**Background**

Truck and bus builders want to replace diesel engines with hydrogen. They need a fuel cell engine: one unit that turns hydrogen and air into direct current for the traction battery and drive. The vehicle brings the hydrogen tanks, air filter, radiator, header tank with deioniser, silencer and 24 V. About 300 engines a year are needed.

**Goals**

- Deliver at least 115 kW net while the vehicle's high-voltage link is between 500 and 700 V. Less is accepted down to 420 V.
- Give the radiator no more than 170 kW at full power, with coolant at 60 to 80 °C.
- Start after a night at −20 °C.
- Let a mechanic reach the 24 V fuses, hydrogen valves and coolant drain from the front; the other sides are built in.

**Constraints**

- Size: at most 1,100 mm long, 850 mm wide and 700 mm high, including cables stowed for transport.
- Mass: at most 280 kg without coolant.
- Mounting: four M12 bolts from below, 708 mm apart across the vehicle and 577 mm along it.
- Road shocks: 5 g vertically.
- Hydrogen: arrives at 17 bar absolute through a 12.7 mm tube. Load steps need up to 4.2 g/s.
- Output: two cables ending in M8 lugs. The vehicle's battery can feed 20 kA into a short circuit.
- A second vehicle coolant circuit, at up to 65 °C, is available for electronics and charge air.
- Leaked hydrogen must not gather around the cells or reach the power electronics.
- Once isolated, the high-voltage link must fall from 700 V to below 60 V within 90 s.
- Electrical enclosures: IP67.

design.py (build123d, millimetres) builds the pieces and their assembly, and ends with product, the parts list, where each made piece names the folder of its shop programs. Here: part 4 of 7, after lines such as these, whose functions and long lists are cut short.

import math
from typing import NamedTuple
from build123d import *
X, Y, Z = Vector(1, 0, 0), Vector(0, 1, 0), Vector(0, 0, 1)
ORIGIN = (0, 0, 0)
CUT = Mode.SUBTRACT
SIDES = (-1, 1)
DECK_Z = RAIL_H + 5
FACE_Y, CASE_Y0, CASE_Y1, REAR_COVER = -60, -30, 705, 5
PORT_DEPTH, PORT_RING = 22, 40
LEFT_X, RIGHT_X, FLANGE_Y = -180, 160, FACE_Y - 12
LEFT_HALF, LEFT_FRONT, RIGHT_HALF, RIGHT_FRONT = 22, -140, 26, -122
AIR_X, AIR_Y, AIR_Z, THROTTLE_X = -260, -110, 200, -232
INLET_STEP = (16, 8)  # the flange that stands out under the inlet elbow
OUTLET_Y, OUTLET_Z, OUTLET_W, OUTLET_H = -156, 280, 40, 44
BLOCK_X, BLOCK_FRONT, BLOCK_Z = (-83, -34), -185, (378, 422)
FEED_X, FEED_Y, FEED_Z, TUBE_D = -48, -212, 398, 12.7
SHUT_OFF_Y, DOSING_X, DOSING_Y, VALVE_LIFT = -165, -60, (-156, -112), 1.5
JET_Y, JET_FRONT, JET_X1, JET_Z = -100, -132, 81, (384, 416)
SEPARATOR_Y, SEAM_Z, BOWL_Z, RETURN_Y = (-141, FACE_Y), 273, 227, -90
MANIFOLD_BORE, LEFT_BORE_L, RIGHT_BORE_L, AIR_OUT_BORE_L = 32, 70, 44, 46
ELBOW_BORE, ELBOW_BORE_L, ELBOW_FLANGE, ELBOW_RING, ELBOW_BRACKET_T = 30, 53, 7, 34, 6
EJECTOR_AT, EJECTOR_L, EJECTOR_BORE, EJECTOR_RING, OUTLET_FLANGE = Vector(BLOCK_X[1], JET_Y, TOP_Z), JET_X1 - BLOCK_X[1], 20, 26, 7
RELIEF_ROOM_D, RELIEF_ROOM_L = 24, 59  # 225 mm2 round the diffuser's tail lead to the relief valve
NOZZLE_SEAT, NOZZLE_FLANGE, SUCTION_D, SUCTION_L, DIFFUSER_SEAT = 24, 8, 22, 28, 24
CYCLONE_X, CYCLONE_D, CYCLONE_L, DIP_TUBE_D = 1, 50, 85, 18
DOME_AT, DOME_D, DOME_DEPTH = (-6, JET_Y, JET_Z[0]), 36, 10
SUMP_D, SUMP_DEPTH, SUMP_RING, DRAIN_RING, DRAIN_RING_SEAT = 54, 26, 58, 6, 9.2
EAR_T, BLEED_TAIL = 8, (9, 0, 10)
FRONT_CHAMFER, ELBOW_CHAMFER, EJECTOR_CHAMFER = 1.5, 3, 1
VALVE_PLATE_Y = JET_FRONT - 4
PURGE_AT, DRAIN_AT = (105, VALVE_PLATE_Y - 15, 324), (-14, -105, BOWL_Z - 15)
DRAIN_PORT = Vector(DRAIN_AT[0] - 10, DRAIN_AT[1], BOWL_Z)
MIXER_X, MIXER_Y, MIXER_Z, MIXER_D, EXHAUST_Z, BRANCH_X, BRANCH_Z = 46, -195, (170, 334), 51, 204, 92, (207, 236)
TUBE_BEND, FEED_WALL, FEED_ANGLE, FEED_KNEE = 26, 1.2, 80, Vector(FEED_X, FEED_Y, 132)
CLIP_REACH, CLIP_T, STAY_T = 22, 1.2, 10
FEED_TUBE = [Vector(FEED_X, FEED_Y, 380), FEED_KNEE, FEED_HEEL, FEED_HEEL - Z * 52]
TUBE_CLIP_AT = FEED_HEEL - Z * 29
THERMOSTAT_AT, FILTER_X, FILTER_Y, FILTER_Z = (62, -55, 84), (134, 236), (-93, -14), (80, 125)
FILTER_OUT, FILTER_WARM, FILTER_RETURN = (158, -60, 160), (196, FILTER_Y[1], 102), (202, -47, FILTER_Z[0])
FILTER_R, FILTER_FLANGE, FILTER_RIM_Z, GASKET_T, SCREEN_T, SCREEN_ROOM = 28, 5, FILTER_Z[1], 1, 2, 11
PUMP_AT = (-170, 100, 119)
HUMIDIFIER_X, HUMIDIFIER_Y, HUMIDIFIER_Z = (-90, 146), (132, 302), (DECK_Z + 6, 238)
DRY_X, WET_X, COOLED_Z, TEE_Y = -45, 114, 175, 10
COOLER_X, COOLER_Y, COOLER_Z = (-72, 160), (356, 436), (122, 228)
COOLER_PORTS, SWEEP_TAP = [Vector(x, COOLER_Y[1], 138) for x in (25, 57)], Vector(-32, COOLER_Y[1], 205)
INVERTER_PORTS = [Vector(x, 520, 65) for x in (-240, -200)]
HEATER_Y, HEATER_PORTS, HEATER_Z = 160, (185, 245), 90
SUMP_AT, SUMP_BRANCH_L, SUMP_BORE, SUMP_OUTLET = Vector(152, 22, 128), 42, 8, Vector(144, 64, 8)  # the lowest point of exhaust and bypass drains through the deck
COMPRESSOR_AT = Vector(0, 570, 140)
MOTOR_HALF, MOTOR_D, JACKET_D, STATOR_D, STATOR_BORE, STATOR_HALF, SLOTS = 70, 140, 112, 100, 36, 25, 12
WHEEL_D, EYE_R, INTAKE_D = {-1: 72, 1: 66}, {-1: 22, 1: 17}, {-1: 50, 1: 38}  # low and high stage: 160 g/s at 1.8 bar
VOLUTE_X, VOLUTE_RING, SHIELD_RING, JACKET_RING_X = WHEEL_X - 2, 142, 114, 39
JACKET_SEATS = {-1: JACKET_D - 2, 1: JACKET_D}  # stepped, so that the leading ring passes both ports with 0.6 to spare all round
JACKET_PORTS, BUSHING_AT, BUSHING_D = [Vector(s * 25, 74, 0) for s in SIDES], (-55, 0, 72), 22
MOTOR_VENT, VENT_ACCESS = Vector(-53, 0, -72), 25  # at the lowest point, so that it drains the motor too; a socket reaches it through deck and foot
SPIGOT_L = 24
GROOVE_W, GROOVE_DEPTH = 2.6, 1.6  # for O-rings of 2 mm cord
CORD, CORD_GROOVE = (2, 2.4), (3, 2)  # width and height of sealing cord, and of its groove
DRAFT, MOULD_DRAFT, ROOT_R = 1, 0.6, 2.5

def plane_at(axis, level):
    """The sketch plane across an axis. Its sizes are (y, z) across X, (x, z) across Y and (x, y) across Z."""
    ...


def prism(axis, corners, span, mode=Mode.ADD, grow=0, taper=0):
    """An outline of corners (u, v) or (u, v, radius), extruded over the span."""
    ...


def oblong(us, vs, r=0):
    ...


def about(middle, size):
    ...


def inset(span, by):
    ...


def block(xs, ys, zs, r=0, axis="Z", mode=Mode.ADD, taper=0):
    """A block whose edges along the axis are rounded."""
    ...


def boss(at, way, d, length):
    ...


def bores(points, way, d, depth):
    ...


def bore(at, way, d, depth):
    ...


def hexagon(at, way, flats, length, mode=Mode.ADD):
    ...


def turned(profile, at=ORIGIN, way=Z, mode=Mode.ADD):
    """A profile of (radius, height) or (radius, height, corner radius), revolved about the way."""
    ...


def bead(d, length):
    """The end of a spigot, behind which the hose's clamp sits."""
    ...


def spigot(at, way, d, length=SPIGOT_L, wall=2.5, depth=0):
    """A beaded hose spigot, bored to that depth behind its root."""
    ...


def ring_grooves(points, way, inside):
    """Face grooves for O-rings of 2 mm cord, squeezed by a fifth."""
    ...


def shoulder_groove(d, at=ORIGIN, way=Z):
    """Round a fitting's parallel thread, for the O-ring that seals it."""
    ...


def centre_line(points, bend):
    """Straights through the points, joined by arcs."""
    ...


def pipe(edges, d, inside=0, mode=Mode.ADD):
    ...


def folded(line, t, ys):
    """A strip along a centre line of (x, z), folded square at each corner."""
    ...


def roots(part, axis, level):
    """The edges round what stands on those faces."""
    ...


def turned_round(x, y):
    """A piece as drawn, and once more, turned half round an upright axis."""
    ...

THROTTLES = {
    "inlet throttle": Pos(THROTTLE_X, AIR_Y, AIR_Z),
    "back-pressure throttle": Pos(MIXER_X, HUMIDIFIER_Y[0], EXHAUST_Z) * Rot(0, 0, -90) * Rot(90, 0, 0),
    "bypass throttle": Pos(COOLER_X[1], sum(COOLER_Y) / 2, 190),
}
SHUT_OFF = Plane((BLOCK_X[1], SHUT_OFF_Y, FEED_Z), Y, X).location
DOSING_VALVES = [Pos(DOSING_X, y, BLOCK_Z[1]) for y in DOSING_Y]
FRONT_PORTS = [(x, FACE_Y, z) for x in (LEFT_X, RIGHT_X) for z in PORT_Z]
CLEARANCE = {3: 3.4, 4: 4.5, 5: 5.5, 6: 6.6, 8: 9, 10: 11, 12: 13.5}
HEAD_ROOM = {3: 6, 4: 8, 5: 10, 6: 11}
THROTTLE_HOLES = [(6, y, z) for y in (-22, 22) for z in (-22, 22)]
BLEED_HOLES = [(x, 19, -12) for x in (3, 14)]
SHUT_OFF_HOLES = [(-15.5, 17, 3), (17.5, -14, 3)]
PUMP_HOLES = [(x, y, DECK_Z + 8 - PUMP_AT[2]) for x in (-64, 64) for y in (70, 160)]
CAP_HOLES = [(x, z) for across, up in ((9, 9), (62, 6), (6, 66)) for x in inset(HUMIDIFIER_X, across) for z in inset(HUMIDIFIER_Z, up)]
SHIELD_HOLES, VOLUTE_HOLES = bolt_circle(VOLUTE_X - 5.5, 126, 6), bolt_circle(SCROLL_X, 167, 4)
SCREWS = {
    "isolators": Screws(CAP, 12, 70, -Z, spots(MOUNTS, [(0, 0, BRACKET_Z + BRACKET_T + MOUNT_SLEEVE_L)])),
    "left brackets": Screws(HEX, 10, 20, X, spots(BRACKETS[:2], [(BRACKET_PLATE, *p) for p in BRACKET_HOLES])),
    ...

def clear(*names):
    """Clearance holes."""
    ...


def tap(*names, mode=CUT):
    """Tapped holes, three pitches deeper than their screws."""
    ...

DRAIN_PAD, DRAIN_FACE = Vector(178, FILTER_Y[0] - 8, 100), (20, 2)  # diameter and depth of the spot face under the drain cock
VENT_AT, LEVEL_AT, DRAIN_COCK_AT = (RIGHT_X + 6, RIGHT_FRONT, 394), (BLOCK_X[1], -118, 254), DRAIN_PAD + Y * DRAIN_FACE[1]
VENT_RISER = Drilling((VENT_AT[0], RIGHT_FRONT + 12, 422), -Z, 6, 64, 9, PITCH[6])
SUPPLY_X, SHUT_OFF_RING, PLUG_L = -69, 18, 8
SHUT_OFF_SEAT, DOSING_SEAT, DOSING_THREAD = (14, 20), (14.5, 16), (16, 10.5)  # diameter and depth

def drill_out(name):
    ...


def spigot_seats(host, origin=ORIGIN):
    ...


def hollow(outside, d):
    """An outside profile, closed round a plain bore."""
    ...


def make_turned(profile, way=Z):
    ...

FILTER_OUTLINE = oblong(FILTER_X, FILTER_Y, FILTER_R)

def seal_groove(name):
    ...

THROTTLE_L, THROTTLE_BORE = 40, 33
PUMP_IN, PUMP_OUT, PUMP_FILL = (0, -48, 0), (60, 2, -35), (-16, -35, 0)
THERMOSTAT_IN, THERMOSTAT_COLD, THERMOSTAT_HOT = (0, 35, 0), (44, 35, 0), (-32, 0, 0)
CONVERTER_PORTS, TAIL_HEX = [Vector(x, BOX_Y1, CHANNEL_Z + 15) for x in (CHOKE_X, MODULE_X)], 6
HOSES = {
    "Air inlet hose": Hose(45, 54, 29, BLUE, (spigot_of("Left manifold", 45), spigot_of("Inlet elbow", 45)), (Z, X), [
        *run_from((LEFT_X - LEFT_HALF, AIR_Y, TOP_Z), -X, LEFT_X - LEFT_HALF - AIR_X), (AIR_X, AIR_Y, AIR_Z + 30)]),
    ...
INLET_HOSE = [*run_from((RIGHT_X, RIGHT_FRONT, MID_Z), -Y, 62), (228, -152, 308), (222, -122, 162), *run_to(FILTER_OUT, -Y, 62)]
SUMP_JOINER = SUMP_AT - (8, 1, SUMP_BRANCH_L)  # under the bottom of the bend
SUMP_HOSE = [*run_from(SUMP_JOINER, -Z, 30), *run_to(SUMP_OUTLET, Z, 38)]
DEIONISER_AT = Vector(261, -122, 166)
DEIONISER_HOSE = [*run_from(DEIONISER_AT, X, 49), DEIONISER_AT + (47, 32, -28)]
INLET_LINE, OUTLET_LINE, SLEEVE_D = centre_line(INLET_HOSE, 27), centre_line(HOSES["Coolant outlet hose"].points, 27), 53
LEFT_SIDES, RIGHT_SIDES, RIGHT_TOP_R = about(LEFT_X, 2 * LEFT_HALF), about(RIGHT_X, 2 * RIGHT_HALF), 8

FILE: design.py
BULGE_END = [(LEFT_SIDES[1] + x, y, r) for x, y, r in ((0, LEFT_FRONT - 20, 0), (0, -128, 8.5), (24, -104, 0), (44, -104, 0), (44, LEFT_FRONT - 20, 0))]
BULGE_Z = (370, 427)


def make_left_manifold():
    """Air in at the top, coolant out in the middle, hydrogen out below."""
    (x0, x1), (low, top) = LEFT_SIDES, BULGE_Z
    with BuildPart() as manifold:
        block(LEFT_SIDES, (LEFT_FRONT, FLANGE_Y), (278, top), 3, "Y")
        chamfer(manifold.faces().sort_by(Axis.Y)[0].edges(), FRONT_CHAMFER)
        prism("Y", [(x1 - 4, low), (x1, low), (x1, 376, 8.5), (x1 + 12, 388, 18), (x1 + 12, 404, 18), (x1, 416, 8.5), (x1, 422), (x1 - 4, 422)], (LEFT_FRONT + 4, FLANGE_Y))
        prism("Z", BULGE_END, BULGE_Z, CUT)
        prism("Y", [(LEFT_X + x, z, 7) for x, z in ((-39, 266), (39, 266), (39, 426), (-39, 438))], (FLANGE_Y, FACE_Y))
        bores(FRONT_PORTS[:3], -Y, MANIFOLD_BORE, LEFT_BORE_L)
        spigot_seats("Left manifold")
        drill_out("Left manifold")
        clear("left manifold")
    return manifold.part


AIR_OUT_AT, OUTLET_BODY = (RIGHT_X, RIGHT_FRONT, OUTLET_Z), (about(RIGHT_X, OUTLET_W), about(OUTLET_Z, OUTLET_H))


def make_right_manifold():
    """Hydrogen in at the top, coolant in with its air vent in the middle, air out below."""
    (x0, x1), top = RIGHT_SIDES, VENT_RISER.at[2]
    with BuildPart() as manifold:
        prism("Y", [(x0, 258), (x1 + 9, 258, 6), (x1 + 9, 268, 4), (x1, 274, 6.5), (x1, top), (x0, top),
                    (x0, 324, 6.5), (x0 - 3, 318, 6), (x0 - 3, 306, 6), (x0, 300, 6.5)], (RIGHT_FRONT, FLANGE_Y))
        fillet(manifold.edges().group_by(Axis.Z)[-1].sort_by(Axis.Y)[0], RIGHT_TOP_R)
        block(about(RIGHT_X, 80), (FLANGE_Y, FACE_Y), (258, 427), 8, "Y")
        bores(FRONT_PORTS[3:], -Y, MANIFOLD_BORE, RIGHT_BORE_L)
        bore(AIR_OUT_AT, Y, ELBOW_BORE, AIR_OUT_BORE_L)
        ring_grooves([AIR_OUT_AT], Y, ELBOW_RING)
        spigot_seats("Right manifold")
        drill_out("Right manifold")
        clear("right manifold")
        tap("outlet elbow")
    return manifold.part


def make_inlet_elbow():
    back = FACE_Y - ELBOW_BRACKET_T
    with BuildPart() as elbow:
        prism("Z", [(AIR_X - 25, AIR_Y - 28, 20), (THROTTLE_X, AIR_Y - 28), (THROTTLE_X, back), (AIR_X - 25, back, 8)], about(AIR_Z, 56))
        block((AIR_X - 25, THROTTLE_X - INLET_STEP[0]), (AIR_Y - 28, back), (AIR_Z - 28, AIR_Z - 28 + INLET_STEP[1]), mode=CUT)
        spigot_seats("Inlet elbow")
        bore((THROTTLE_X, AIR_Y, AIR_Z), -X, ELBOW_BORE, THROTTLE_X - AIR_X)
        tap("inlet throttle", "inlet elbow")
    return elbow.part


def make_elbow_bracket():
    with BuildPart() as bracket:
        prism("Y", [(-277, 198, 5), (-236, 198, 5), (-199, 244, 5), (-199, 263, 5), (-232, 263, 3), (-232, 240, 5), (-277, 218, 5)], (FACE_Y - ELBOW_BRACKET_T, FACE_Y))
        clear("elbow bracket", "inlet elbow")
    return bracket.part


def make_outlet_elbow():
    with BuildPart() as elbow:
        prism("Y", oblong(*OUTLET_BODY), (OUTLET_Y - 26, RIGHT_FRONT))
        chamfer(elbow.faces().sort_by(Axis.Y)[0].edges().filter_by(Axis.X), ELBOW_CHAMFER)
        prism("Y", [(138, 258), (196, 254, 7), (196, 272, 6), (181, 303, 3), (142, 322, 7), (128, 313, 7), (138, 290, 10)], (RIGHT_FRONT - ELBOW_FLANGE, RIGHT_FRONT))
        bore(AIR_OUT_AT, -Y, ELBOW_BORE, ELBOW_BORE_L)
        spigot_seats("Outlet elbow")
        clear("outlet elbow")
    return elbow.part


def make_sensor():
    with BuildPart() as sensor:
        turned([(0, -15), (2.5, -15), (2.5, -8), (6, -8), (6, 0), (8.5, 0), (8.5, 20), (7, 22), (0, 22)])
        hexagon((0, 0, 10), Z, 19, 8)
        shoulder_groove(12)
    return sensor.part


def make_throttle_body():
    with BuildPart() as body:
        block((0, 6), about(0, 56), about(0, 56), 6, "X")
        boss(ORIGIN, X, 46, THROTTLE_L)
        block((14, 34), (-28, 0), (-10, 10))
        block((2, THROTTLE_L), (-36, -28), (-24, 44), 3, "Y")
        block((8, 34), (-36, -28), (28, 44), mode=CUT)
        spigot((THROTTLE_L, 0, 0), X, 38, depth=THROTTLE_L)
        bore((24, -26, 0), Y, 6.1, 47)
        bores(THROTTLE_HOLES, -X, CLEARANCE[5], 6)
        ring_grooves([ORIGIN], X, PORT_RING)
    return body.part


def make_throttle_cover():
    with BuildPart() as cover:
        block((7, 35), (-45, -36), (-18, 46), 3, "Y")
        block((8, 34), (-40, 16), (28, 46), 3, "Y")  # motor
        turned([(0, 0), (12, 0), (11, 2), (7, 2), (6.5, 5), (0, 5)], (21, -45, 4), -Y)
    return cover.part


def make_throttle_disc():
    with BuildPart() as disc:
        turned([(0, -0.8), (16.2, -0.8), (16.4, 0), (16.2, 0.8), (0, 0.8)], (24, 0, 0), X)
        boss((24, -25.9, 0), Y, 6, 46.8)
    return disc.part


# Hydrogen module

def make_valve_block():
    (x0, x1), (z0, z1) = BLOCK_X, BLOCK_Z
    with BuildPart() as body:
        block(BLOCK_X, (BLOCK_FRONT, FACE_Y), BLOCK_Z)
        chamfer(body.faces().sort_by(Axis.Y)[0].edges(), FRONT_CHAMFER)
        prism("Y", [(x1, z0), (-58, z0, 6), (-62, z0 - 15, 4), (-78, z0 - 15, 4), (x0 - 15, 402, 6), (x0 - 15, 414, 6), (-78, z1 + 15, 4), (-62, z1 + 15, 4), (-60, z1, 6), (x1, z1)],
              (FACE_Y - EAR_T, FACE_Y))
        bore(SHUT_OFF.position, -X, *SHUT_OFF_SEAT)
        ring_grooves([SHUT_OFF.position], -X, SHUT_OFF_RING)
        bores([place.position for place in DOSING_VALVES], -Z, *DOSING_SEAT)
        bores([place.position for place in DOSING_VALVES], -Z, *DOSING_THREAD)
        drill_out("Valve block")
        clear("valve block", "jet joint")
        tap("shut-off valve")
    return body.part


def make_shut_off_valve():
    with BuildPart() as valve:
        turned([(4.05, -8), (6.95, -8), (6.95, 0), (17.5, 0), (17.5, 52, 2), (12, 52), (12, 56, 1.5), (0, 56), (0, 20 + VALVE_LIFT), (4.05, 20 + VALVE_LIFT)])
        block((-20, 21.5), (-19, 22), (0, 3), 4)
        block((-8, 8), (15, 23), (6, 18))
        block((-9, 9), (21, 34), (9, 36), 3)
        bore(ORIGIN, Z, 8.1, 3)
        bores(SHUT_OFF_HOLES, -Z, CLEARANCE[4], 3)
    return valve.part


def make_dosing_valve():
    with BuildPart() as valve:
        turned([(4.05, -8), (8, -8), (8, 0), (19.5, 0), (19.5, 55, 3), (5, 55), (5, 59), (0, 59), (0, 24 + VALVE_LIFT), (4.05, 24 + VALVE_LIFT)])
        block((16, 33), (-4, 16), (14, 36), 3)
        shoulder_groove(16)
    return valve.part


def make_coil_nut():
    with BuildPart() as nut:
        hexagon(ORIGIN, Z, 28, 5)
        turned([(0, 0), (15.5, 0), (15.5, 3.5), (13, 5), (0, 5)], mode=Mode.INTERSECT)
        bore(ORIGIN, Z, 10, 4)
    return nut.part


def make_plunger(d, length):
    with BuildPart() as plunger:
        boss(ORIGIN, Z, d, length)
    return plunger.part


def make_feed_elbow():
    """Adjustable: it is turned to point down the tube, and its lock nut then presses the O-ring."""
    reach = BLOCK_FRONT - FEED_Y
    with BuildPart() as elbow:
        block((-9, 9), (-9, 14), (-16, 9), 5, "X")
        boss(ORIGIN, Y, 14, reach + 8)
        hexagon((0, reach, 0), -Y, 19, 7)
        hexagon((0, 0, -18), -Z, 22, 16)
        boss(ORIGIN, -Z, 17, 19)
        bore((0, -4, 0), Y, 8, reach + 12)
        bore(ORIGIN, -Z, 9, 20)
        bore((0, 0, -18), -Z, TUBE_D, 16)
        shoulder_groove(14, Y * reach, -Y)
    return elbow.part


def make_feed_tube():
    with BuildPart() as tube:
        pipe(centre_line(FEED_TUBE, TUBE_BEND), TUBE_D, TUBE_D - 2 * FEED_WALL)
    return tube.part


def make_tube_stay():
    """Hangs on the stack's front plate, so that the whole tube rides on the isolators. The vehicle's line is a hose."""
    (x0, x1), low = about(FEED_X - CLIP_REACH, 16), TUBE_CLIP_AT.Z - 8
    with BuildPart() as stay:
        prism("Y", [(x0, low, 6), (x1, low, 6), (x1 + 3, 261, 6), (x0 - 17, 261, 6), (x0 - 17, 240, 20), (x0, 150, 20)], (FACE_Y - STAY_T, FACE_Y))
        clear("tube stay")
        tap("tube clip")
    return stay.part


def make_tube_clip():  # both ends of its band lie under the screw
    with BuildPart() as clip:
        Cylinder((TUBE_D + CLIP_T) / 2, 12)
        block(about(0, CLIP_T), (0, CLIP_REACH + 6), about(0, 12), 4, "X")
        bore((0, 0, -6), Z, TUBE_D, 12)
        bore((-CLIP_T / 2, CLIP_REACH, 0), X, CLEARANCE[5], CLIP_T)
    return clip.part


def make_tube_union():  # 1/2 in twin-ferrule union for the vehicle's line
    with BuildPart() as union:
        boss(ORIGIN, -Z, 17, 42)
        for z, length in ((0, 14), (-17, 8), (-28, 14)):
            hexagon((0, 0, z), -Z, 22, length)
        bores([ORIGIN, (0, 0, -26)], -Z, TUBE_D, 16)
        bore(ORIGIN, -Z, 10, 42)
    return union.part


def make_ejector():
    """The jet draws spent gas up from the separator, and the diffuser leads both to the stack."""
    outlet = EJECTOR_AT + X * EJECTOR_L
    with BuildPart() as ejector:
        block((BLOCK_X[1], JET_X1), (JET_FRONT, FACE_Y - 2), JET_Z)
        chamfer(ejector.faces().sort_by(Axis.Z)[-1].edges().filter_by(Axis.X), EJECTOR_CHAMFER)
        bore(EJECTOR_AT, X, NOZZLE_SEAT, NOZZLE_FLANGE)
        bore(EJECTOR_AT, X, SUCTION_D, SUCTION_L + DIFFUSER_SEAT)
        bore(EJECTOR_AT, X, EJECTOR_BORE, EJECTOR_L)
        bore(outlet, -X, RELIEF_ROOM_D, RELIEF_ROOM_L)
        ring_grooves([outlet], -X, EJECTOR_RING)
        drill_out("Ejector")
        clear("ejector")
        tap("ejector outlet", "jet joint")
    return ejector.part


JET_D, NOZZLE_BORE, NOZZLE_BORE_L, NOZZLE_L, NOZZLE_RING = 2.4, 8, 16, 32, 20  # the jet chokes at 4.7 g/s and 17 bar
NOZZLE_FOOT = [(9.4, 0), (9.4, GROOVE_DEPTH), (NOZZLE_SEAT / 2 - 0.02, GROOVE_DEPTH), (NOZZLE_SEAT / 2 - 0.02, NOZZLE_FLANGE)]
NOZZLE_TIP = [(1.8, NOZZLE_L), (5.5, 20), (5.5, NOZZLE_FLANGE)]
THROAT_D, DIFFUSER_L = 8, 70
DIFFUSER_FOOT = [(SUCTION_D / 2 + 0.03, 0), (SUCTION_D / 2 + 0.03, DIFFUSER_SEAT - 1.5), (SUCTION_D / 2 - 0.3, DIFFUSER_SEAT)]
DIFFUSER_TAIL, INLET_CONE, OUTLET_CONE = [(8.5, DIFFUSER_L), (8.5, DIFFUSER_SEAT)], [(8.5, 0), (THROAT_D / 2, 10)], [(7.5, DIFFUSER_L), (THROAT_D / 2, 42)]
DIP_TUBE, DIP_TUBE_BORE = [(8.7, -40), (8.7, -15), (DIP_TUBE_D / 2 + 0.03, -14), (DIP_TUBE_D / 2 + 0.03, 0), (10.5, 0), (10.5, 1.5)], 15


def make_nozzle():
    passage = [(JET_D / 2, NOZZLE_L), (JET_D / 2, NOZZLE_BORE_L + 1), (NOZZLE_BORE / 2, NOZZLE_BORE_L), (NOZZLE_BORE / 2, 0)]
    return make_turned([*NOZZLE_FOOT, *NOZZLE_TIP[::-1], *passage])


def make_diffuser():  # knurled at its foot; the sensors and the relief valve open into the ring round its tail
    return make_turned([*DIFFUSER_FOOT, *DIFFUSER_TAIL[::-1], *OUTLET_CONE, *INLET_CONE[::-1]])


def make_dip_tube():  # knurled under its collar; takes the dry gas from the middle of the cyclone
    return make_turned(hollow(DIP_TUBE, DIP_TUBE_BORE))


def make_ejector_outlet():
    with BuildPart() as outlet:
        block((JET_X1, JET_X1 + OUTLET_FLANGE), (JET_FRONT, JET_Y + 32), JET_Z, 2, "X")
        block((JET_X1, 130), (JET_FRONT, JET_FRONT + 11), (386, 398))  # carries the valve plate
        spigot_seats("Ejector outlet")
        clear("ejector outlet")
        tap("valve plate")
    return outlet.part


def make_separator():
    """Spent gas enters the cyclone at its wall; the water runs down into the bowl."""
    x0 = BLOCK_X[1]
    with BuildPart() as separator:
        prism("Y", [(x0, SEAM_Z), (38, SEAM_Z), (38, 306, 11), (49, 317, 4), (49, JET_Z[0]), (x0, JET_Z[0])], SEPARATOR_Y)
        prism("Y", [(x0, 312), (x0, 318, 6), (-50, 325, 6), (-50, 370, 6), (x0, 373, 6), (x0, 381), (49, 381), (49, 373, 6), (65, 370, 6), (65, 327, 6), (49, 317), (40, 312)],
              (FACE_Y - EAR_T, FACE_Y))
        bore((CYCLONE_X, JET_Y, SEAM_Z), Z, CYCLONE_D, CYCLONE_L)
        bore((CYCLONE_X, JET_Y, SEAM_Z), Z, DIP_TUBE_D, JET_Z[0] - SEAM_Z)
        bore(DOME_AT, -Z, DOME_D, DOME_DEPTH)
        ring_grooves([DOME_AT], -Z, PORT_RING)
        spigot_seats("Separator")
        drill_out("Separator")
        clear("separator")
        tap("ejector", "bowl")
    return separator.part


def make_bleed_elbow():  # adjustable: it is pointed, and its lock nut then presses the O-ring
    reach, _, height = BLEED_TAIL
    with BuildPart() as elbow:
        block((-7, reach), (-7, 7), about(height, 10), 3)
        hexagon(ORIGIN, Z, 13, 3.5)
        boss(Z * height, -Z, 8, height + 6)
        bore((0, 0, -6), Z, 4, height + 8)
        spigot(BLEED_TAIL, X, 6, 17, 1.25, depth=reach)
        shoulder_groove(8)
    return elbow.part


def make_separator_bowl():
    with BuildPart() as bowl:
        block((BLOCK_X[1], 38), SEPARATOR_Y, (BOWL_Z, SEAM_Z), 3)
        bore((CYCLONE_X, JET_Y, SEAM_Z), -Z, SUMP_D, SUMP_DEPTH)
        ring_grooves([(CYCLONE_X, JET_Y, SEAM_Z)], -Z, SUMP_RING)
        drill_out("Separator bowl")
        bore(DRAIN_PORT, Z, DRAIN_RING_SEAT, GROOVE_W)
        clear("bowl")
        bores(SCREWS["bowl"].heads, -Z, HEAD_ROOM[4], 5)
        tap("drain valve")
    return bowl.part


def make_relief_valve():
    with BuildPart() as valve:
        boss((0, 0, -8), Z, 12, 26)
        hexagon(ORIGIN, Z, 17, 16)
        spigot((0, 0, 18), Z, 14, 16, 3, depth=26)
        shoulder_groove(12)
    return valve.part


def make_valve_plate():
    with BuildPart() as plate:
        prism("Y", [(62, 312, 6), (124, 312, 3), (130, 326, 3), (130, 402, 4), (80, 402, 6), (62, 374, 8)], (VALVE_PLATE_Y, JET_FRONT))
        bore((PURGE_AT[0] + 10, VALVE_PLATE_Y, PURGE_AT[2]), Y, 9, JET_FRONT - VALVE_PLATE_Y)
        bores([(x, VALVE_PLATE_Y, z) for x, z in ((72, 348), (85, 348), (98, 348), (72, 320))], Y, 4, JET_FRONT - VALVE_PLATE_Y)
        clear("valve plate")
        tap("purge valve")
    return plate.part


def make_bleed_valve():
    with BuildPart() as valve:
        boss((-17, 0, 0), X, 26, 20)
        boss((3, 0, 0), X, 19, 20)
        block((-14, 19), (-10, 24), (-15, -12), 3)
        block((3, 17), (-7, 7), (-12, 0))
        block((-16, -2), (10, 30), (-5, 9), 2, "Y")
        spigot((-17, 0, 0), -X, 6, 17, 1.25, depth=24)
        spigot((10, 0, -15), -Z, 6, 20, 1.25, depth=15)
        bore((6, 0, 0), X, 6.1, 12 + VALVE_LIFT)
        bores(BLEED_HOLES, -Z, CLEARANCE[4], 3)
    return valve.part


# Exhaust

MIXER_LEG = [(MIXER_X, y, z) for y, z in ((MIXER_Y, 220), (MIXER_Y + 27, 220), (MIXER_Y + 48, EXHAUST_Z), (TEE_Y - 30, EXHAUST_Z))]


def make_exhaust_mixer():
    """A branched silicone hose in which purge gas, relief gas and water join the exhaust air."""
    (z0, z1), r, reach = MIXER_Z, MIXER_D / 2, BRANCH_X - MIXER_X
    branches = [(MIXER_X, MIXER_Y, z) for z in BRANCH_Z]
    leg, drain = centre_line(MIXER_LEG, 26), Vector(DRAIN_AT) + X * 19
    with BuildPart() as mixer:
        turned([(0, z0), (r, z0), (r, 270, 60), (11, 312, 25), (11, z1), (0, z1)], (MIXER_X, MIXER_Y, 0))
        pipe(leg, 48)
        for at, flare in zip(branches, (17, 22)):
            turned([(0, 0), (flare, 0), (flare, 12), (11, reach - 15, 12), (11, reach), (0, reach)], at, X)
        boss(drain, X, 12, 30)
        turned([(0, z0), (21, z0), (21, 269, 56), (7, 311, 29), (7, z1), (0, z1)], (MIXER_X, MIXER_Y, 0), mode=CUT)
        pipe(leg, 38, mode=CUT)
        bores(branches, X, 14, reach)
        bore(drain, X, 6, 34)
    return mixer.part


TEE_LEGS = [(-Y, 28, 33), (Y, 28, 33), (X, 30, 32)]  # way, length to the spigot, bore


def tee_outside():
    with BuildPart() as tee:
        boss((0, -28, 0), Y, 41, 56)
        for way, length, _ in TEE_LEGS:
            turned([(0, 0), (19, 0), *bead(38, length + SPIGOT_L), (0, length + SPIGOT_L)], way=way)
        fillet(tee.edges().filter_by(GeomType.BSPLINE), 2)
    return tee.part


def make_exhaust_tee():
    with BuildPart() as tee:
        add(tee_outside())
        for way, length, d in TEE_LEGS:
            bore(ORIGIN, way, d, length + SPIGOT_L)
    return tee.part


def make_joiner(d, length, wall=2):
    with BuildPart() as joiner:
        boss(ORIGIN, Z, d + 4, 2)
        spigot((0, 0, 2), Z, d, length, wall, depth=2)
        spigot(ORIGIN, -Z, d, length, wall)
    return joiner.part


def make_check_valve():
    with BuildPart() as valve:
        hexagon(ORIGIN, Z, 19, 20)
        spigot(ORIGIN, -Z, 14, 16, depth=16)
        spigot((0, 0, 20), Z, 6, 17, 1.25, depth=4)
    return valve.part


def make_exhaust_cover():
    with BuildPart() as cover:
        turned([(24.9, 10), (26.3, 10), (26.3, -4, 4), (10, -17, 8), (0, -17), (0, -15), (9, -15, 6), (23, -3), (23, 0), (24.9, 0)])
    return cover.part


def make_radiator_cover():
    with BuildPart() as cover:
        turned([(15.6, 0), (21, 0), (23, 14, 10), (18, 28, 6), (0, 28), (0, 25), (15.6, 25)], way=-Y)
        prism("Y", [(-17, 12), (-12, 50, 2), (3, 30), (16, 29, 1), (12, 15), (0, 18)], (-9, -6))
    return cover.part


def make_vent_cover():
    with BuildPart() as cover:
        prism("Y", [(-30, -21, 2), (-19, -29, 2), (-14, -14), (2, -10, 4), (24, -13, 3), (40, 2, 2), (34, 12, 2), (24, 6, 3), (0, 20, 4)], (-21, -6))
        bore(ORIGIN, -Y, 7.6, 17)
        bore(Vector(INLET_HOSE[0]) - VENT_AT, -Y, 54, 20)
    return cover.part


# Coolant

def make_hose(name):
    h = HOSES[name]
    with BuildPart() as hose:
        pipe(centre_line(h.points, h.bend), h.outside, h.inside)
    return hose.part


def make_bypass_hose():  # falls from both ends to a branch that is always open, so that no water stands in it or in the exhaust line
    h = HOSES["Bypass hose"]
    line = centre_line(h.points, h.bend)
    with BuildPart() as hose:
        pipe(line, h.outside)
        boss(SUMP_JOINER, Z, SUMP_BORE + 6, SUMP_BRANCH_L - 10)
        bore(SUMP_JOINER, Z, SUMP_BORE, SUMP_BRANCH_L - 10)
        pipe(line, h.inside, mode=CUT)
    return hose.part


def make_sump_hose():
    with BuildPart() as hose:
        pipe(centre_line(SUMP_HOSE, 14), SUMP_BORE + 6, SUMP_BORE)
    return hose.part


def make_sleeve(edges, d, inside=48):
    with BuildPart() as sleeve:
        pipe(edges, d, inside)
    return sleeve.part


def make_air_sleeve():
    h = HOSES["Air outlet hose"]
    first, bend, *_ = centre_line(h.points, h.bend)
    return make_sleeve([first.trim(0.5, 1), bend], 54)


def make_inlet_sleeve():  # its tie draws it into the rubber
    return make_sleeve([INLET_LINE[2], INLET_LINE[3], INLET_LINE[4].trim(0, 0.12)], SLEEVE_D, 47.7)


def make_outlet_sleeve():
    return make_sleeve([OUTLET_LINE[3], OUTLET_LINE[4].trim(0, 0.5)], SLEEVE_D)


def make_sleeve_tie():
    with BuildPart() as tie:
        Cylinder(SLEEVE_D / 2 + 0.5, 4.6)
        block((0, SLEEVE_D / 2 + 3.5), about(0, 8), about(0, 6), 1)  # ball lock
        Cylinder(SLEEVE_D / 2, 6, mode=CUT)
    return tie.part


def make_coolant_inlet_hose():
    """From the filter to the stack, with a branch that feeds the vehicle's deioniser, which returns to the header tank."""
    with BuildPart() as hose:
        pipe(INLET_LINE, 48)
        boss(DEIONISER_AT, -X, 28, 50)
        pipe(INLET_LINE, 38, mode=CUT)
        bore(DEIONISER_AT, -X, 20, 54)
    return hose.part


def make_deioniser_hose():
    with BuildPart() as hose:
        pipe(centre_line(DEIONISER_HOSE, 16), 28, 20)
    return hose.part


def make_hose_clamp(d):
    band, (width, worm) = 0.6, (10, 7) if d > 35 else (9, 6) if d > 24 else (8, 5) if d > 14 else (6, 4)
    screw = (d / 2 + band + worm / 2, 0, 0)
    with BuildPart() as clamp:
        boss((0, 0, -width / 2), Z, d + 2 * band, width)
        block((d / 2 - 1, d / 2 + worm + 2 * band), about(0, 1.6 * worm), about(0, worm + 2 * band), worm / 3, "Y")
        hexagon(Vector(screw) + Y * 0.7 * worm, Y, worm, 0.9 * worm)
        bore(Vector(screw) - Y * worm, Y, worm - 1, 2.4 * worm)  # the worm is left out of its housing
        bore((0, 0, -width / 2), Z, d, width)
    return clamp.part


def make_coolant_pump():
    foot = DECK_Z - PUMP_AT[2]
    with BuildPart() as pump:
        turned([(0, -20), (58, -20, 5), (58, 24), (50, 24), (50, 140), (55, 140), (55, 190, 5), (0, 190)], way=Y)
        boss((0, 0, PUMP_OUT[2]), X, 38, PUMP_OUT[0])
        block((-30, 30), (60, 170), (foot, -35))
        block((-74, 74), (58, 172), (foot, foot + 8), 8)
        bore((0, -13, 0), Y, 92, 28)
        bore(ORIGIN, Y, 12.1, 60)
        boss(PUMP_IN, Y, 42, 28)
        spigot(PUMP_FILL, -X, 20, 30)  # the header tank sets the pressure here, at the suction
        spigot(PUMP_IN, -Y, 38, depth=36)
        bore(PUMP_FILL, X, 15, 8)
        spigot(PUMP_OUT, X, 38, wall=4, depth=PUMP_OUT[0])
        bores(PUMP_HOLES, -Z, CLEARANCE[8], 8)
    return pump.part


def make_pump_impeller():
    with BuildPart() as impeller:
        turned([(0, -6), (6, -6), (10, 10), (36, 10), (36, 13), (6, 13), (6, 59.9), (0, 59.9)], way=Y)
        with BuildSketch(plane_at("Y", 10)):
            with PolarLocations(25, 7):
                Rectangle(22, 2.5, rotation=35)
        extrude(amount=22.9)
    return impeller.part


def make_thermostat_valve():
    foot = DECK_Z - THERMOSTAT_AT[2]
    with BuildPart() as valve:
        block((-32, 60), (-30, 35), (-22, 22), 4)
        block((24, 54), (-40, -28), (-16, 22), 2)
        for x in (-20, -2, 12):
            block(about(x, 7), (-34, -28), (4, 22), 1.5)
        block((-20, 55), (21, 35), (foot, -22))
        block((-40, 72), (21, 57), (foot, foot + 6), 5)
        bore((0, 0, -18), Z, 48.2, 36)
        bore(ORIGIN, Z, 10.1, 22)
        spigot(THERMOSTAT_IN, Y, 38, wall=4, depth=20)
        spigot(THERMOSTAT_HOT, -X, 32, depth=20)
        spigot(THERMOSTAT_COLD, Y, 20, depth=42)
        bore(ORIGIN, X, 16, 48)
        bores([Vector(p) - THERMOSTAT_AT for p in SCREWS["thermostat"].heads], -Z, CLEARANCE[6], 6)
    return valve.part


def make_thermostat_motor():
    with BuildPart() as motor:
        block((-28, 56), (-34, 30), (22, 46), 8)
        fillet(motor.faces().sort_by(Axis.Z)[-1].edges(), 3)
    return motor.part


def make_thermostat_rotor():  # at 0 it opens the heater's port, at 90 the radiator's
    with BuildPart() as rotor:
        turned([(0, -17.9), (24, -17.9), (24, 17.9), (5, 17.9), (5, 21.9), (0, 21.9)])
        prism("Z", [(-13, -13, 12), (30, -13), (30, 30), (-13, 30)], (-14, 14), CUT)
    return rotor.part


SCREEN_SEAT, SCREEN_LEDGE = oblong(inset(FILTER_X, 13), inset(FILTER_Y, 13), FILTER_R - 13), 2
SCREEN_Z, SCREEN_PITCH, END_SCREW_ROOM = FILTER_RIM_Z - SCREEN_ROOM, (14, 12), 12  # the screen lies deep, so that all its windows lead to the outlet
MESH_T = 0.2
SCREEN_POSTS = [(x, (sum(FILTER_Y) - SCREEN_PITCH[1]) / 2, SCREEN_Z) for x in about(sum(FILTER_X) / 2, 4 * SCREEN_PITCH[0])]
SPOT_FACE, DRAIN_PAD_X = (40, 3), (165, 198)


def filter_bowl_outside(stock=0):
    bottom, top, (x0, x1) = FILTER_Z[0] + 2, FILTER_RIM_Z + stock, DRAIN_PAD_X
    drain_pad = [(x0, FILTER_Y[0], ROOT_R), (x0, DRAIN_PAD.Y, 5), (x1, DRAIN_PAD.Y, 5), (x1, FILTER_Y[0], ROOT_R)]
    foot = [(-40, bottom + 4), (-32, bottom - 4, 8), (-32, DECK_Z - stock), (2, DECK_Z - stock), (2, DECK_Z + 6, 2), (-24, DECK_Z + 6, 5), (-24, bottom - 3, 6), (-16, bottom + 4)]
    with BuildPart() as bowl:
        prism("Z", [FILTER_OUTLINE[0], *drain_pad, *FILTER_OUTLINE[1:]], (top, bottom), taper=DRAFT)
        fillet(bowl.faces().sort_by(Axis.Z)[0].edges(), 4)
        turned([(0, -stock), (20 - 2 * stock, -stock), (26, 3), (0, 3)], FILTER_RETURN)  # radiator return
        block(about(FILTER_WARM[0], 26), (FILTER_Y[1] - 8, FILTER_Y[1]), (top, bottom + 7), 2)
        prism("X", foot, (142, 183))
    return bowl.part

def filter_bowl_room(beyond=0):
    with BuildPart() as room:
        prism("Z", SCREEN_SEAT, (FILTER_Z[0] + 8, FILTER_RIM_Z + beyond), grow=-SCREEN_LEDGE, taper=-DRAFT)
        fillet(room.faces().sort_by(Axis.Z)[0].edges(), 3)
    return room.part


def make_filter_bowl():
    with BuildPart() as bowl:
        add(filter_bowl_outside())
        add(filter_bowl_room(), mode=CUT)
        prism("Z", SCREEN_SEAT, (SCREEN_Z - SCREEN_T - MESH_T, FILTER_RIM_Z), CUT)
        spigot_seats("Filter bowl")
        bore(DRAIN_PAD, Y, *DRAIN_FACE)
        drill_out("Filter bowl")
        clear("filter", "filter end")
        bores(SCREWS["filter end"].heads, -Z, END_SCREW_ROOM, 25)
        tap("filter head")
    return bowl.part


def make_filter_screen():  # the grid that backs the mesh
    zs, size = (SCREEN_Z - SCREEN_T, SCREEN_Z), [pitch - SCREEN_T for pitch in SCREEN_PITCH]
    with BuildPart() as windows:
        with Locations((sum(FILTER_X) / 2, sum(FILTER_Y) / 2, SCREEN_Z)), GridLocations(*SCREEN_PITCH, 5, 4):
            Box(*size, 2 * SCREEN_T)
        with Locations(*SCREEN_POSTS):
            Box(*size, 2 * SCREEN_T, mode=CUT)
        prism("Z", SCREEN_SEAT, zs, Mode.INTERSECT, grow=-2.5)
    with BuildPart() as screen:
        prism("Z", SCREEN_SEAT, zs, grow=-0.3)
        add(windows.part, mode=CUT)
        bores(SCREEN_POSTS, -Z, 4, SCREEN_T)
    return screen.part


def make_filter_mesh():  # its 0.15 openings are too fine to draw
    """Wire cloth, spot welded to the grid's upstream face; its rim is pinched on the bowl's ledge."""
    zs = (SCREEN_Z - SCREEN_T - MESH_T, SCREEN_Z - SCREEN_T)
    with BuildPart() as mesh:
        prism("Z", SCREEN_SEAT, zs, grow=-0.3)
        bores(SCREEN_POSTS, -Z, 4.1, 2 * SCREEN_T)
    return mesh.part


def make_screen_post():  # the head holds the screen down by two of these, and fingers lift it by them
    with BuildPart() as post:
        hexagon(ORIGIN, Z, 7, SCREEN_ROOM)
        boss(ORIGIN, -Z, 4, 4)
    return post.part


def filter_hood(wall, front, low):
    """The duct over the screen, or with a wall the room in it."""
    top = 184 - wall
    with BuildPart() as hood:
        prism("Z", [(135 + wall, front, 4), (216 - wall, front, 4), (216 - wall, -30 - wall, 10 - wall), (135 + wall, -30 - wall, 10 - wall)], (low, top), taper=DRAFT)
        prism("Y", [(170, top), (184 - wall / 2, top, 12 - wall), (217 - wall, 138), (230, 138), (230, top + 1), (170, top + 1)], FILTER_Y, CUT)
        roof = hood.faces().filter_by(lambda face: face.normal_at().Z > 0.3)
        fillet(roof.edges().filter_by(Axis.Y, reverse=True) + roof.edges().filter_by(Axis.Y).sort_by(Axis.X)[:1], 2)
    return hood.part


def filter_head_outside(stock=0):
    face, flange = FILTER_Z[1] - stock, FILTER_Z[1] + FILTER_FLANGE
    with BuildPart() as head:
        prism("Z", FILTER_OUTLINE, (face, flange), grow=2 * ROOT_R)
        add(filter_hood(0, FILTER_OUT[1] - 2, flange))
        fillet(roots(head, Axis.Z, flange), ROOT_R)
        prism("Z", FILTER_OUTLINE, (face, head.part.bounding_box().max.Z + 1), Mode.INTERSECT, taper=DRAFT)
    return head.part


def filter_head_room(beyond=0):
    z = FILTER_Z[1]
    with BuildPart() as room:
        add(filter_hood(4, FILTER_OUT[1] + 8, z - beyond))
        prism("Y", [(130, z - beyond), (152, z - beyond), (152, z + 5), (130, z + 26)], FILTER_Y, CUT)
    return room.part


def make_filter_head():
    with BuildPart() as head:
        add(filter_head_outside())
        add(filter_head_room(), mode=CUT)
        bore(FILTER_OUT, -Y, *SPOT_FACE)
        spigot_seats("Filter head")
        seal_groove("filter")
        tap("filter end")
        clear("filter head")
    return head.part


def make_drain_cock():
    with BuildPart() as cock:
        turned([(0, -10), (6, -10), (6, 0), (8.5, 0), (8.5, 10), (12, 12), (12, 34, 2), (6, 34), (6, 31), (0, 31)])
        hexagon((0, 0, 16), Z, 23, 12)
        shoulder_groove(12)
    return cock.part


def make_coolant_heater():
    with BuildPart() as heater:
        block((160, 270), (HEATER_Y, 330), (DECK_Z, 125), 10, "Y")
        block((145, 285), (170, 320), (DECK_Z, DECK_Z + 6), 6)
        for x in HEATER_PORTS:
            spigot((x, HEATER_Y, HEATER_Z), -Y, 20, depth=150)
        bore((HEATER_PORTS[0], 300, HEATER_Z), X, 14, HEATER_PORTS[1] - HEATER_PORTS[0])
        clear("heater")
    return heater.part


# Humidifier: two hollow-fibre cartridges in a welded shell

SHELL_Y, SHELL_T, TUBE_SHEET_T, GASKET_GAP, WET_PORTS = inset(HUMIDIFIER_Y, 33), 4, 8, 0.8, {WET_X: 31, MIXER_X: THROTTLE_BORE}
HUMIDIFIER_MIDDLE, HUMIDIFIER_OUTLINE = Vector(sum(HUMIDIFIER_X), sum(HUMIDIFIER_Y)) / 2, oblong(HUMIDIFIER_X, HUMIDIFIER_Z, 14)
SHELL_X, SHELL_Z = (inset(span, 12 + SHELL_T / 2) for span in (HUMIDIFIER_X, HUMIDIFIER_Z))
CARTRIDGE_X, CARTRIDGE_Y, CARTRIDGE_Z = about(HUMIDIFIER_MIDDLE.X, 104), inset(SHELL_Y, -TUBE_SHEET_T), (72, 176)
CARTRIDGE_W, CARTRIDGE_R, GASKET_LAP = 96, 6, 3
CARTRIDGE_PLAY, CARTRIDGE_OUTLINE = 0.3, oblong(about(0, CARTRIDGE_W), CARTRIDGE_Z, CARTRIDGE_R)
SHELL_HALVES, SHELL_DRAIN = turned_round(HUMIDIFIER_MIDDLE.X, HUMIDIFIER_MIDDLE.Y), HUMIDIFIER_MIDDLE + (-30, 0, SHELL_Z[0] - SHELL_T / 2)
CAP_POCKETS, CAP_POCKET_R, CAP_POCKET_DEPTH = [(inset(HUMIDIFIER_X, 21), inset(CARTRIDGE_Z, 3)), (about(DRY_X, 48), (150, AIR_Z + 20))], 10, 15
SHELL_HALF = [(HUMIDIFIER_MIDDLE.X, SHELL_Z[0]), *[(SHELL_X[0], z) for z in SHELL_Z], (HUMIDIFIER_MIDDLE.X, SHELL_Z[1])], SHELL_T, SHELL_Y
BAFFLE = [*[(HUMIDIFIER_MIDDLE.X, z) for z in (CARTRIDGE_Z[0], 181)], *[(sum(WET_PORTS) / 2, z) for z in (181, SHELL_Z[1] - SHELL_T / 2)]], 2, SHELL_Y


def make_strip(line, t, ys):
    with BuildPart() as strip:
        folded(line, t, ys)
    return strip.part


def make_humidifier_shell():
    with BuildPart() as shell:
        folded(*SHELL_HALF)
        bore(SHELL_DRAIN, Z, 8, SHELL_T)
    return shell.part


def make_float_drain():
    """Lets the condensate out at the shell's lowest place, and is shut when dry."""
    with BuildPart() as drain:
        turned([(2.5, -SHELL_T), (4, -SHELL_T), (4, 5), (12, 5, 2), (12, 30, 4), (4, 30), (4, 36), (0, 36), (0, 26), (2.5, 26)])
        hexagon(ORIGIN, Z, 14, 5)
        bore(ORIGIN, Z, 5, 5)
        shoulder_groove(8)
    return drain.part


def make_humidifier_baffle():
    """Leads the wet exhaust down through one cartridge and up through the other."""
    return make_strip(*BAFFLE)


def humidifier_flange(t, grow):
    """The outline with a window for each cartridge and the exhaust's ports, lying flat."""
    prism("Z", HUMIDIFIER_OUTLINE, (0, t))
    for x in CARTRIDGE_X:
        prism("Z", oblong(about(x, CARTRIDGE_W), CARTRIDGE_Z, CARTRIDGE_R), (0, t), CUT, grow)
    for x, d in WET_PORTS.items():
        bore((x, EXHAUST_Z, 0), Z, d, t)


def make_tube_sheet():
    with BuildPart() as sheet:
        humidifier_flange(TUBE_SHEET_T, CARTRIDGE_PLAY)
        bores(CAP_HOLES, Z, 5, TUBE_SHEET_T)
    return sheet.part


def make_humidifier_gasket():
    """Seals the cap, and cushions the cartridges' potted ends."""
    with BuildPart() as gasket:
        humidifier_flange(GASKET_T, -GASKET_LAP)
        bores(CAP_HOLES, Z, CLEARANCE[5], GASKET_T)
    return gasket.part


def make_humidifier_foot():
    with BuildPart() as foot:
        block(about(0, 20), inset(HUMIDIFIER_Y, -18), (DECK_Z, HUMIDIFIER_Z[0]), 4)
        bores([(0, *p[1:]) for p in SCREWS["humidifier"].heads[:2]], -Z, CLEARANCE[6], 6)
    return foot.part


def humidifier_cap(name, end):
    face, out = CARTRIDGE_Y[end] + SIDES[end] * GASKET_GAP, SIDES[end]
    prism("Y", HUMIDIFIER_OUTLINE, (face, HUMIDIFIER_Y[end]))
    for xs, zs in CAP_POCKETS:
        block(xs, (face, face + out * CAP_POCKET_DEPTH), zs, CAP_POCKET_R, "Y", CUT)
    spigot_seats(name)
    clear(name.lower())


def make_front_cap():
    with BuildPart() as cap:
        humidifier_cap("Front cap", 0)
        bore(THROTTLES["back-pressure throttle"].position, Y, THROTTLE_BORE, CARTRIDGE_Y[0] - HUMIDIFIER_Y[0])
        tap("back-pressure throttle")
    return cap.part


def make_rear_cap():
    with BuildPart() as cap:
        humidifier_cap("Rear cap", 1)
    return cap.part


def cartridge_ring(middle, width, height, mode):
    floor = CARTRIDGE_PLAY - CORD_GROOVE[1]
    with BuildPart(mode=Mode.PRIVATE) as ring:
        prism("Z", CARTRIDGE_OUTLINE, about(middle, width), grow=floor + height)
        prism("Z", CARTRIDGE_OUTLINE, about(middle, width), CUT, grow=floor)
    add(ring.part, mode=mode)


def make_cartridge_seal():
    """Seals in the tube sheet's window, whatever the cartridge's length, and so parts the fresh air from the exhaust."""
    with BuildPart() as seal:
        cartridge_ring(TUBE_SHEET_T / 2, *CORD, Mode.ADD)
    return seal.part


def make_fibre_cartridge():  # fresh air runs through the fibres and exhaust round them; one tube for every 60 fibres
    length, potting = CARTRIDGE_Y[1] - CARTRIDGE_Y[0], 12
    with BuildPart() as cartridge:
        prism("Z", CARTRIDGE_OUTLINE, (0, length))
        block(about(0, CARTRIDGE_W - 4), CARTRIDGE_Z, (potting, length - potting), mode=CUT)
        with Locations((0, sum(CARTRIDGE_Z) / 2, length / 2)), GridLocations(11, 12, 8, 8):
            Cylinder(4, length)
            Cylinder(3.2, length, mode=CUT)
        for middle in inset((0, length), TUBE_SHEET_T / 2):
            cartridge_ring(middle, *CORD_GROOVE, CUT)
    return cartridge.part


# Intercooler: a brazed bar-and-plate core between two welded tanks, which takes 160 g/s of air from 155 to 91 C with coolant at 65 C (230 W/K)

class Fins(NamedTuple):
    thickness: float
    pitch: float
    height: float
    count: int
    length: float


AIR_FINS, WATER_FINS, AIR_LAYERS, PARTING_T, SIDE_PLATE_T, COOLER_LAND, WATER_PORT_D = Fins(0.15, 0.65, 8, 110, 112), Fins(0.2, 0.75, 3, 62, 50), 5, 0.5, 5, 6, 12
CORE_X, AIR_PASSAGE_Z = about(sum(COOLER_PORTS, Vector()).X / 2, AIR_FINS.length), (150, COOLER_Z[1] - COOLER_LAND)
WATER_LAYER_Y = [COOLER_Y[0] + SIDE_PLATE_T + WATER_FINS.height + i * (WATER_FINS.height + AIR_FINS.height + 2 * PARTING_T) for i in range(AIR_LAYERS + 1)]  # rear faces
AIR_LAYER_Y = [y + PARTING_T + AIR_FINS.height for y in WATER_LAYER_Y[:-1]]
TANK_Z, TANK_ROOM, TANK_ROOM_R = inset(AIR_PASSAGE_Z, -COOLER_LAND), (inset(COOLER_Y, 9), AIR_PASSAGE_Z), 11
TANKS = {"Outlet tank": (CORE_X[0], COOLER_X[0] + 7, COOLER_X[0]), "Inlet tank": (CORE_X[1], COOLER_X[1] - 16, COOLER_X[1])}  # rim, floor, back
COOLER_LEG = [(COOLER_X[0] - 16, DECK_Z + 3), (COOLER_X[0] + 20, DECK_Z + 3), (COOLER_X[0] + 20, TANK_Z[0])], 6, (358, 404)


def in_layers(piece, levels, *places):
    """Copies of a flat piece that stands across y, each with its rear face at one of the levels."""
    return [plane_at("Y", y).location * place * piece for y in levels for place in places or [Location()]]


def core_plate(zs, t, ports=()):
    block(CORE_X, zs, (0, t))
    for port in ports:
        bore((port.X, port.Z, 0), Z, WATER_PORT_D, t)


def make_core_plate(*sizes):
    with BuildPart() as plate:
        core_plate(*sizes)
    return plate.part


def make_side_plate():
    return make_core_plate(COOLER_Z, SIDE_PLATE_T)


def make_parting_sheet():
    return make_core_plate(COOLER_Z, PARTING_T, COOLER_PORTS)


def make_port_bar():
    return make_core_plate((COOLER_Z[0], AIR_PASSAGE_Z[0]), AIR_FINS.height, COOLER_PORTS)


def make_closing_bar():
    return make_core_plate((AIR_PASSAGE_Z[1], COOLER_Z[1]), AIR_FINS.height)


def make_water_frame():
    """The water rises on one side of the rib, and falls on the other."""
    (x0, x1), (z0, z1), rib, turn = inset(CORE_X, COOLER_LAND), inset(COOLER_Z, COOLER_LAND), about(sum(CORE_X) / 2, COOLER_LAND), AIR_PASSAGE_Z[0] + WATER_FINS.length
    with BuildPart() as frame:
        core_plate(COOLER_Z, WATER_FINS.height)
        prism("Z", [(x0, z0, 6), (rib[0], z0, 6), (rib[0], turn, 2), (rib[1], turn, 2), (rib[1], z0, 6), (x1, z0, 6), (x1, z1, 6), (x0, z1, 6)], (0, WATER_FINS.height), CUT)
    return frame.part


def make_fins(t, pitch, height, count, length):
    with BuildPart() as wave:
        with BuildSketch(Plane.XZ):
            with Locations(*[(i * pitch, height / 2) for i in range(count)]):
                Rectangle(t, height)
            with Locations(*[((i + 0.5) * pitch, inset((0, height), t / 2)[1 - i % 2]) for i in range(count - 1)]):
                Rectangle(pitch, t)
        extrude(amount=length, dir=Y)
    return wave.part


def make_air_fins():
    return make_fins(*AIR_FINS)


def make_water_fins():
    return make_fins(*WATER_FINS)


def make_port_plate():
    with BuildPart() as plate:
        block(CORE_X, (WATER_LAYER_Y[-1], COOLER_Y[1]), COOLER_Z)
        spigot_seats("Port plate")
    return plate.part


def tank(name):
    rim, floor, back = TANKS[name]
    block((rim, back), COOLER_Y, TANK_Z, 2, "X")
    block((rim, floor), *TANK_ROOM, TANK_ROOM_R, "X", CUT)
    spigot_seats(name)


def make_inlet_tank():
    with BuildPart() as inlet:
        tank("Inlet tank")
        bore(THROTTLES["bypass throttle"].position, -X, THROTTLE_BORE, 18)
        tap("bypass throttle")
    return inlet.part


def make_outlet_tank():
    with BuildPart() as outlet:
        tank("Outlet tank")
        drill_out("Outlet tank")
    return outlet.part


def make_cooler_leg():
    with BuildPart() as leg:
        folded(*COOLER_LEG)
        clear("intercooler")
    return leg.part


def make_bleed_tail():
    with BuildPart() as tail:
        boss(ORIGIN, -Z, 8, 8)
        hexagon(ORIGIN, Z, 14, TAIL_HEX)
        spigot(Z * TAIL_HEX, Z, 6, 17, 2.5, depth=TAIL_HEX + 8)
        shoulder_groove(8)
    return tail.part


# Compressor

def make_compressor_inverter():
    with BuildPart() as inverter:
        block((-280, -160), (320, 520), (DECK_Z, 190), 8)
        block((-283, -157), (317, 523), (172, 180), 10)
        block((-276, -164), (304, 536), (DECK_Z, DECK_Z + 6), 6)
        for port in INVERTER_PORTS:
            spigot(port, Y, 16, depth=180)
        bore(INVERTER_PORTS[0] - Y * 170, X, 10, 40)
        clear("inverter")
    return inverter.part


HOUSING_FOOT, HOUSING_TAP, JACKET_HALF = 11, 14, 44
WATER_HALF, RING_LEAD_IN, HOUSING_SHOULDER_R = 33, 3, JACKET_SEATS[-1] / 2 - 1.5
HOUSING_STEPS = {
    -1: [(JACKET_D / 2, 4 - MOTOR_HALF)],
    1: [(JACKET_D / 2, -WATER_HALF), (JACKET_SEATS[-1] / 2, -WATER_HALF - RING_LEAD_IN), (JACKET_SEATS[-1] / 2, -JACKET_HALF)],
}
HOUSING_BORES = {  # from each end to the shoulder on which the jacket stops
    side: [(JACKET_D / 2 + 0.5, side * MOTOR_HALF), (JACKET_D / 2, side * (MOTOR_HALF - 1)), *steps, (HOUSING_SHOULDER_R, steps[-1][1])]
    for side, steps in HOUSING_STEPS.items()
}


def motor_extrusion():
    """Barrel, port rails, legs and foot in one section."""
    foot, xs = DECK_Z - COMPRESSOR_AT.Z, (-MOTOR_HALF, MOTOR_HALF)
    half = [(92, foot, 2), (92, foot + HOUSING_FOOT, 3), (62, foot + HOUSING_FOOT, 6), (54, -36)]
    with BuildPart() as profile:
        prism("X", half + [(-c[0], *c[1:]) for c in half[::-1]], xs)
        prism("X", [(-54, foot + 8, 5), (54, foot + 8, 5), (46, -36), (-46, -36)], xs, CUT)
        boss(X * xs[0], X, MOTOR_D, 2 * MOTOR_HALF)
        block(xs, (60, JACKET_PORTS[0].Y), about(0, 30), 3, "X")
        block(xs, about(0, 34), (60, BUSHING_AT[2]), 2, "X")
        block(xs, about(0, 26), (-60, MOTOR_VENT.Z), 2, "X")
    return profile.part


def make_motor_housing():
    with BuildPart() as housing:
        add(motor_extrusion())
        turned([(0, -MOTOR_HALF), *HOUSING_BORES[-1], *HOUSING_BORES[1][::-1], (0, MOTOR_HALF)], way=X, mode=CUT)
        spigot_seats("Motor housing", COMPRESSOR_AT)
        bore(BUSHING_AT, -Z, BUSHING_D, 20)
        bore(MOTOR_VENT, Z, 12, 20)
        bore(MOTOR_VENT, -Z, VENT_ACCESS, MOTOR_D / 2)
        for s in SIDES:
            bores([(s * MOTOR_HALF, p.Y, p.Z) for p in SHIELD_HOLES], X * -s, 5, HOUSING_TAP)
        bores([Vector(p) - COMPRESSOR_AT for p in SCREWS["compressor"].heads], -Z, CLEARANCE[8], HOUSING_FOOT)
    return housing.part


def make_lead_bushing():  # the resin that seals the three leads in it is left out
    with BuildPart() as bushing:
        boss(ORIGIN, -Z, BUSHING_D, 12)
        hexagon(ORIGIN, Z, 27, 3)
        bore(Z * 3, -Z, BUSHING_D - 4, 15)
        shoulder_groove(BUSHING_D)
    return bushing.part


def make_air_tail():
    with BuildPart() as tail:
        boss(ORIGIN, -Z, 6, 7)
        hexagon(ORIGIN, Z, 8, TAIL_HEX)
        spigot(Z * TAIL_HEX, Z, 6, 17, 1, depth=TAIL_HEX + 7)
    return tail.part


def make_air_flow_meter():  # its hot film is left out
    with BuildPart() as meter:
        boss(ORIGIN, -X, 56, 44)
        block((-36, -8), (-12, 12), (20, 42), 3)
        spigot(ORIGIN, X, INTAKE_D[-1], depth=44)
        spigot(X * -44, -X, INTAKE_D[-1])
    return meter.part


def both_ends(half):
    """A profile that is the same at both ends, from its half toward +x."""
    return [(r, -x) for r, x in half[::-1]] + half


WATER_R, JACKET_R, JACKET_PLAY, JACKET_TAIL = JACKET_D / 2 - 3, JACKET_D / 2 + 0.04, 0.03, 50
DAM_W, DAM_FLAT = 4, WATER_R + 0.1  # a rib parts inlet from outlet, so that the water runs round the stator to a flat opposite the ports, and back
JACKET_GROOVE = about(JACKET_RING_X, GROOVE_W)
NOSE_R, LAND_R = (d / 2 - JACKET_PLAY for d in JACKET_SEATS.values())
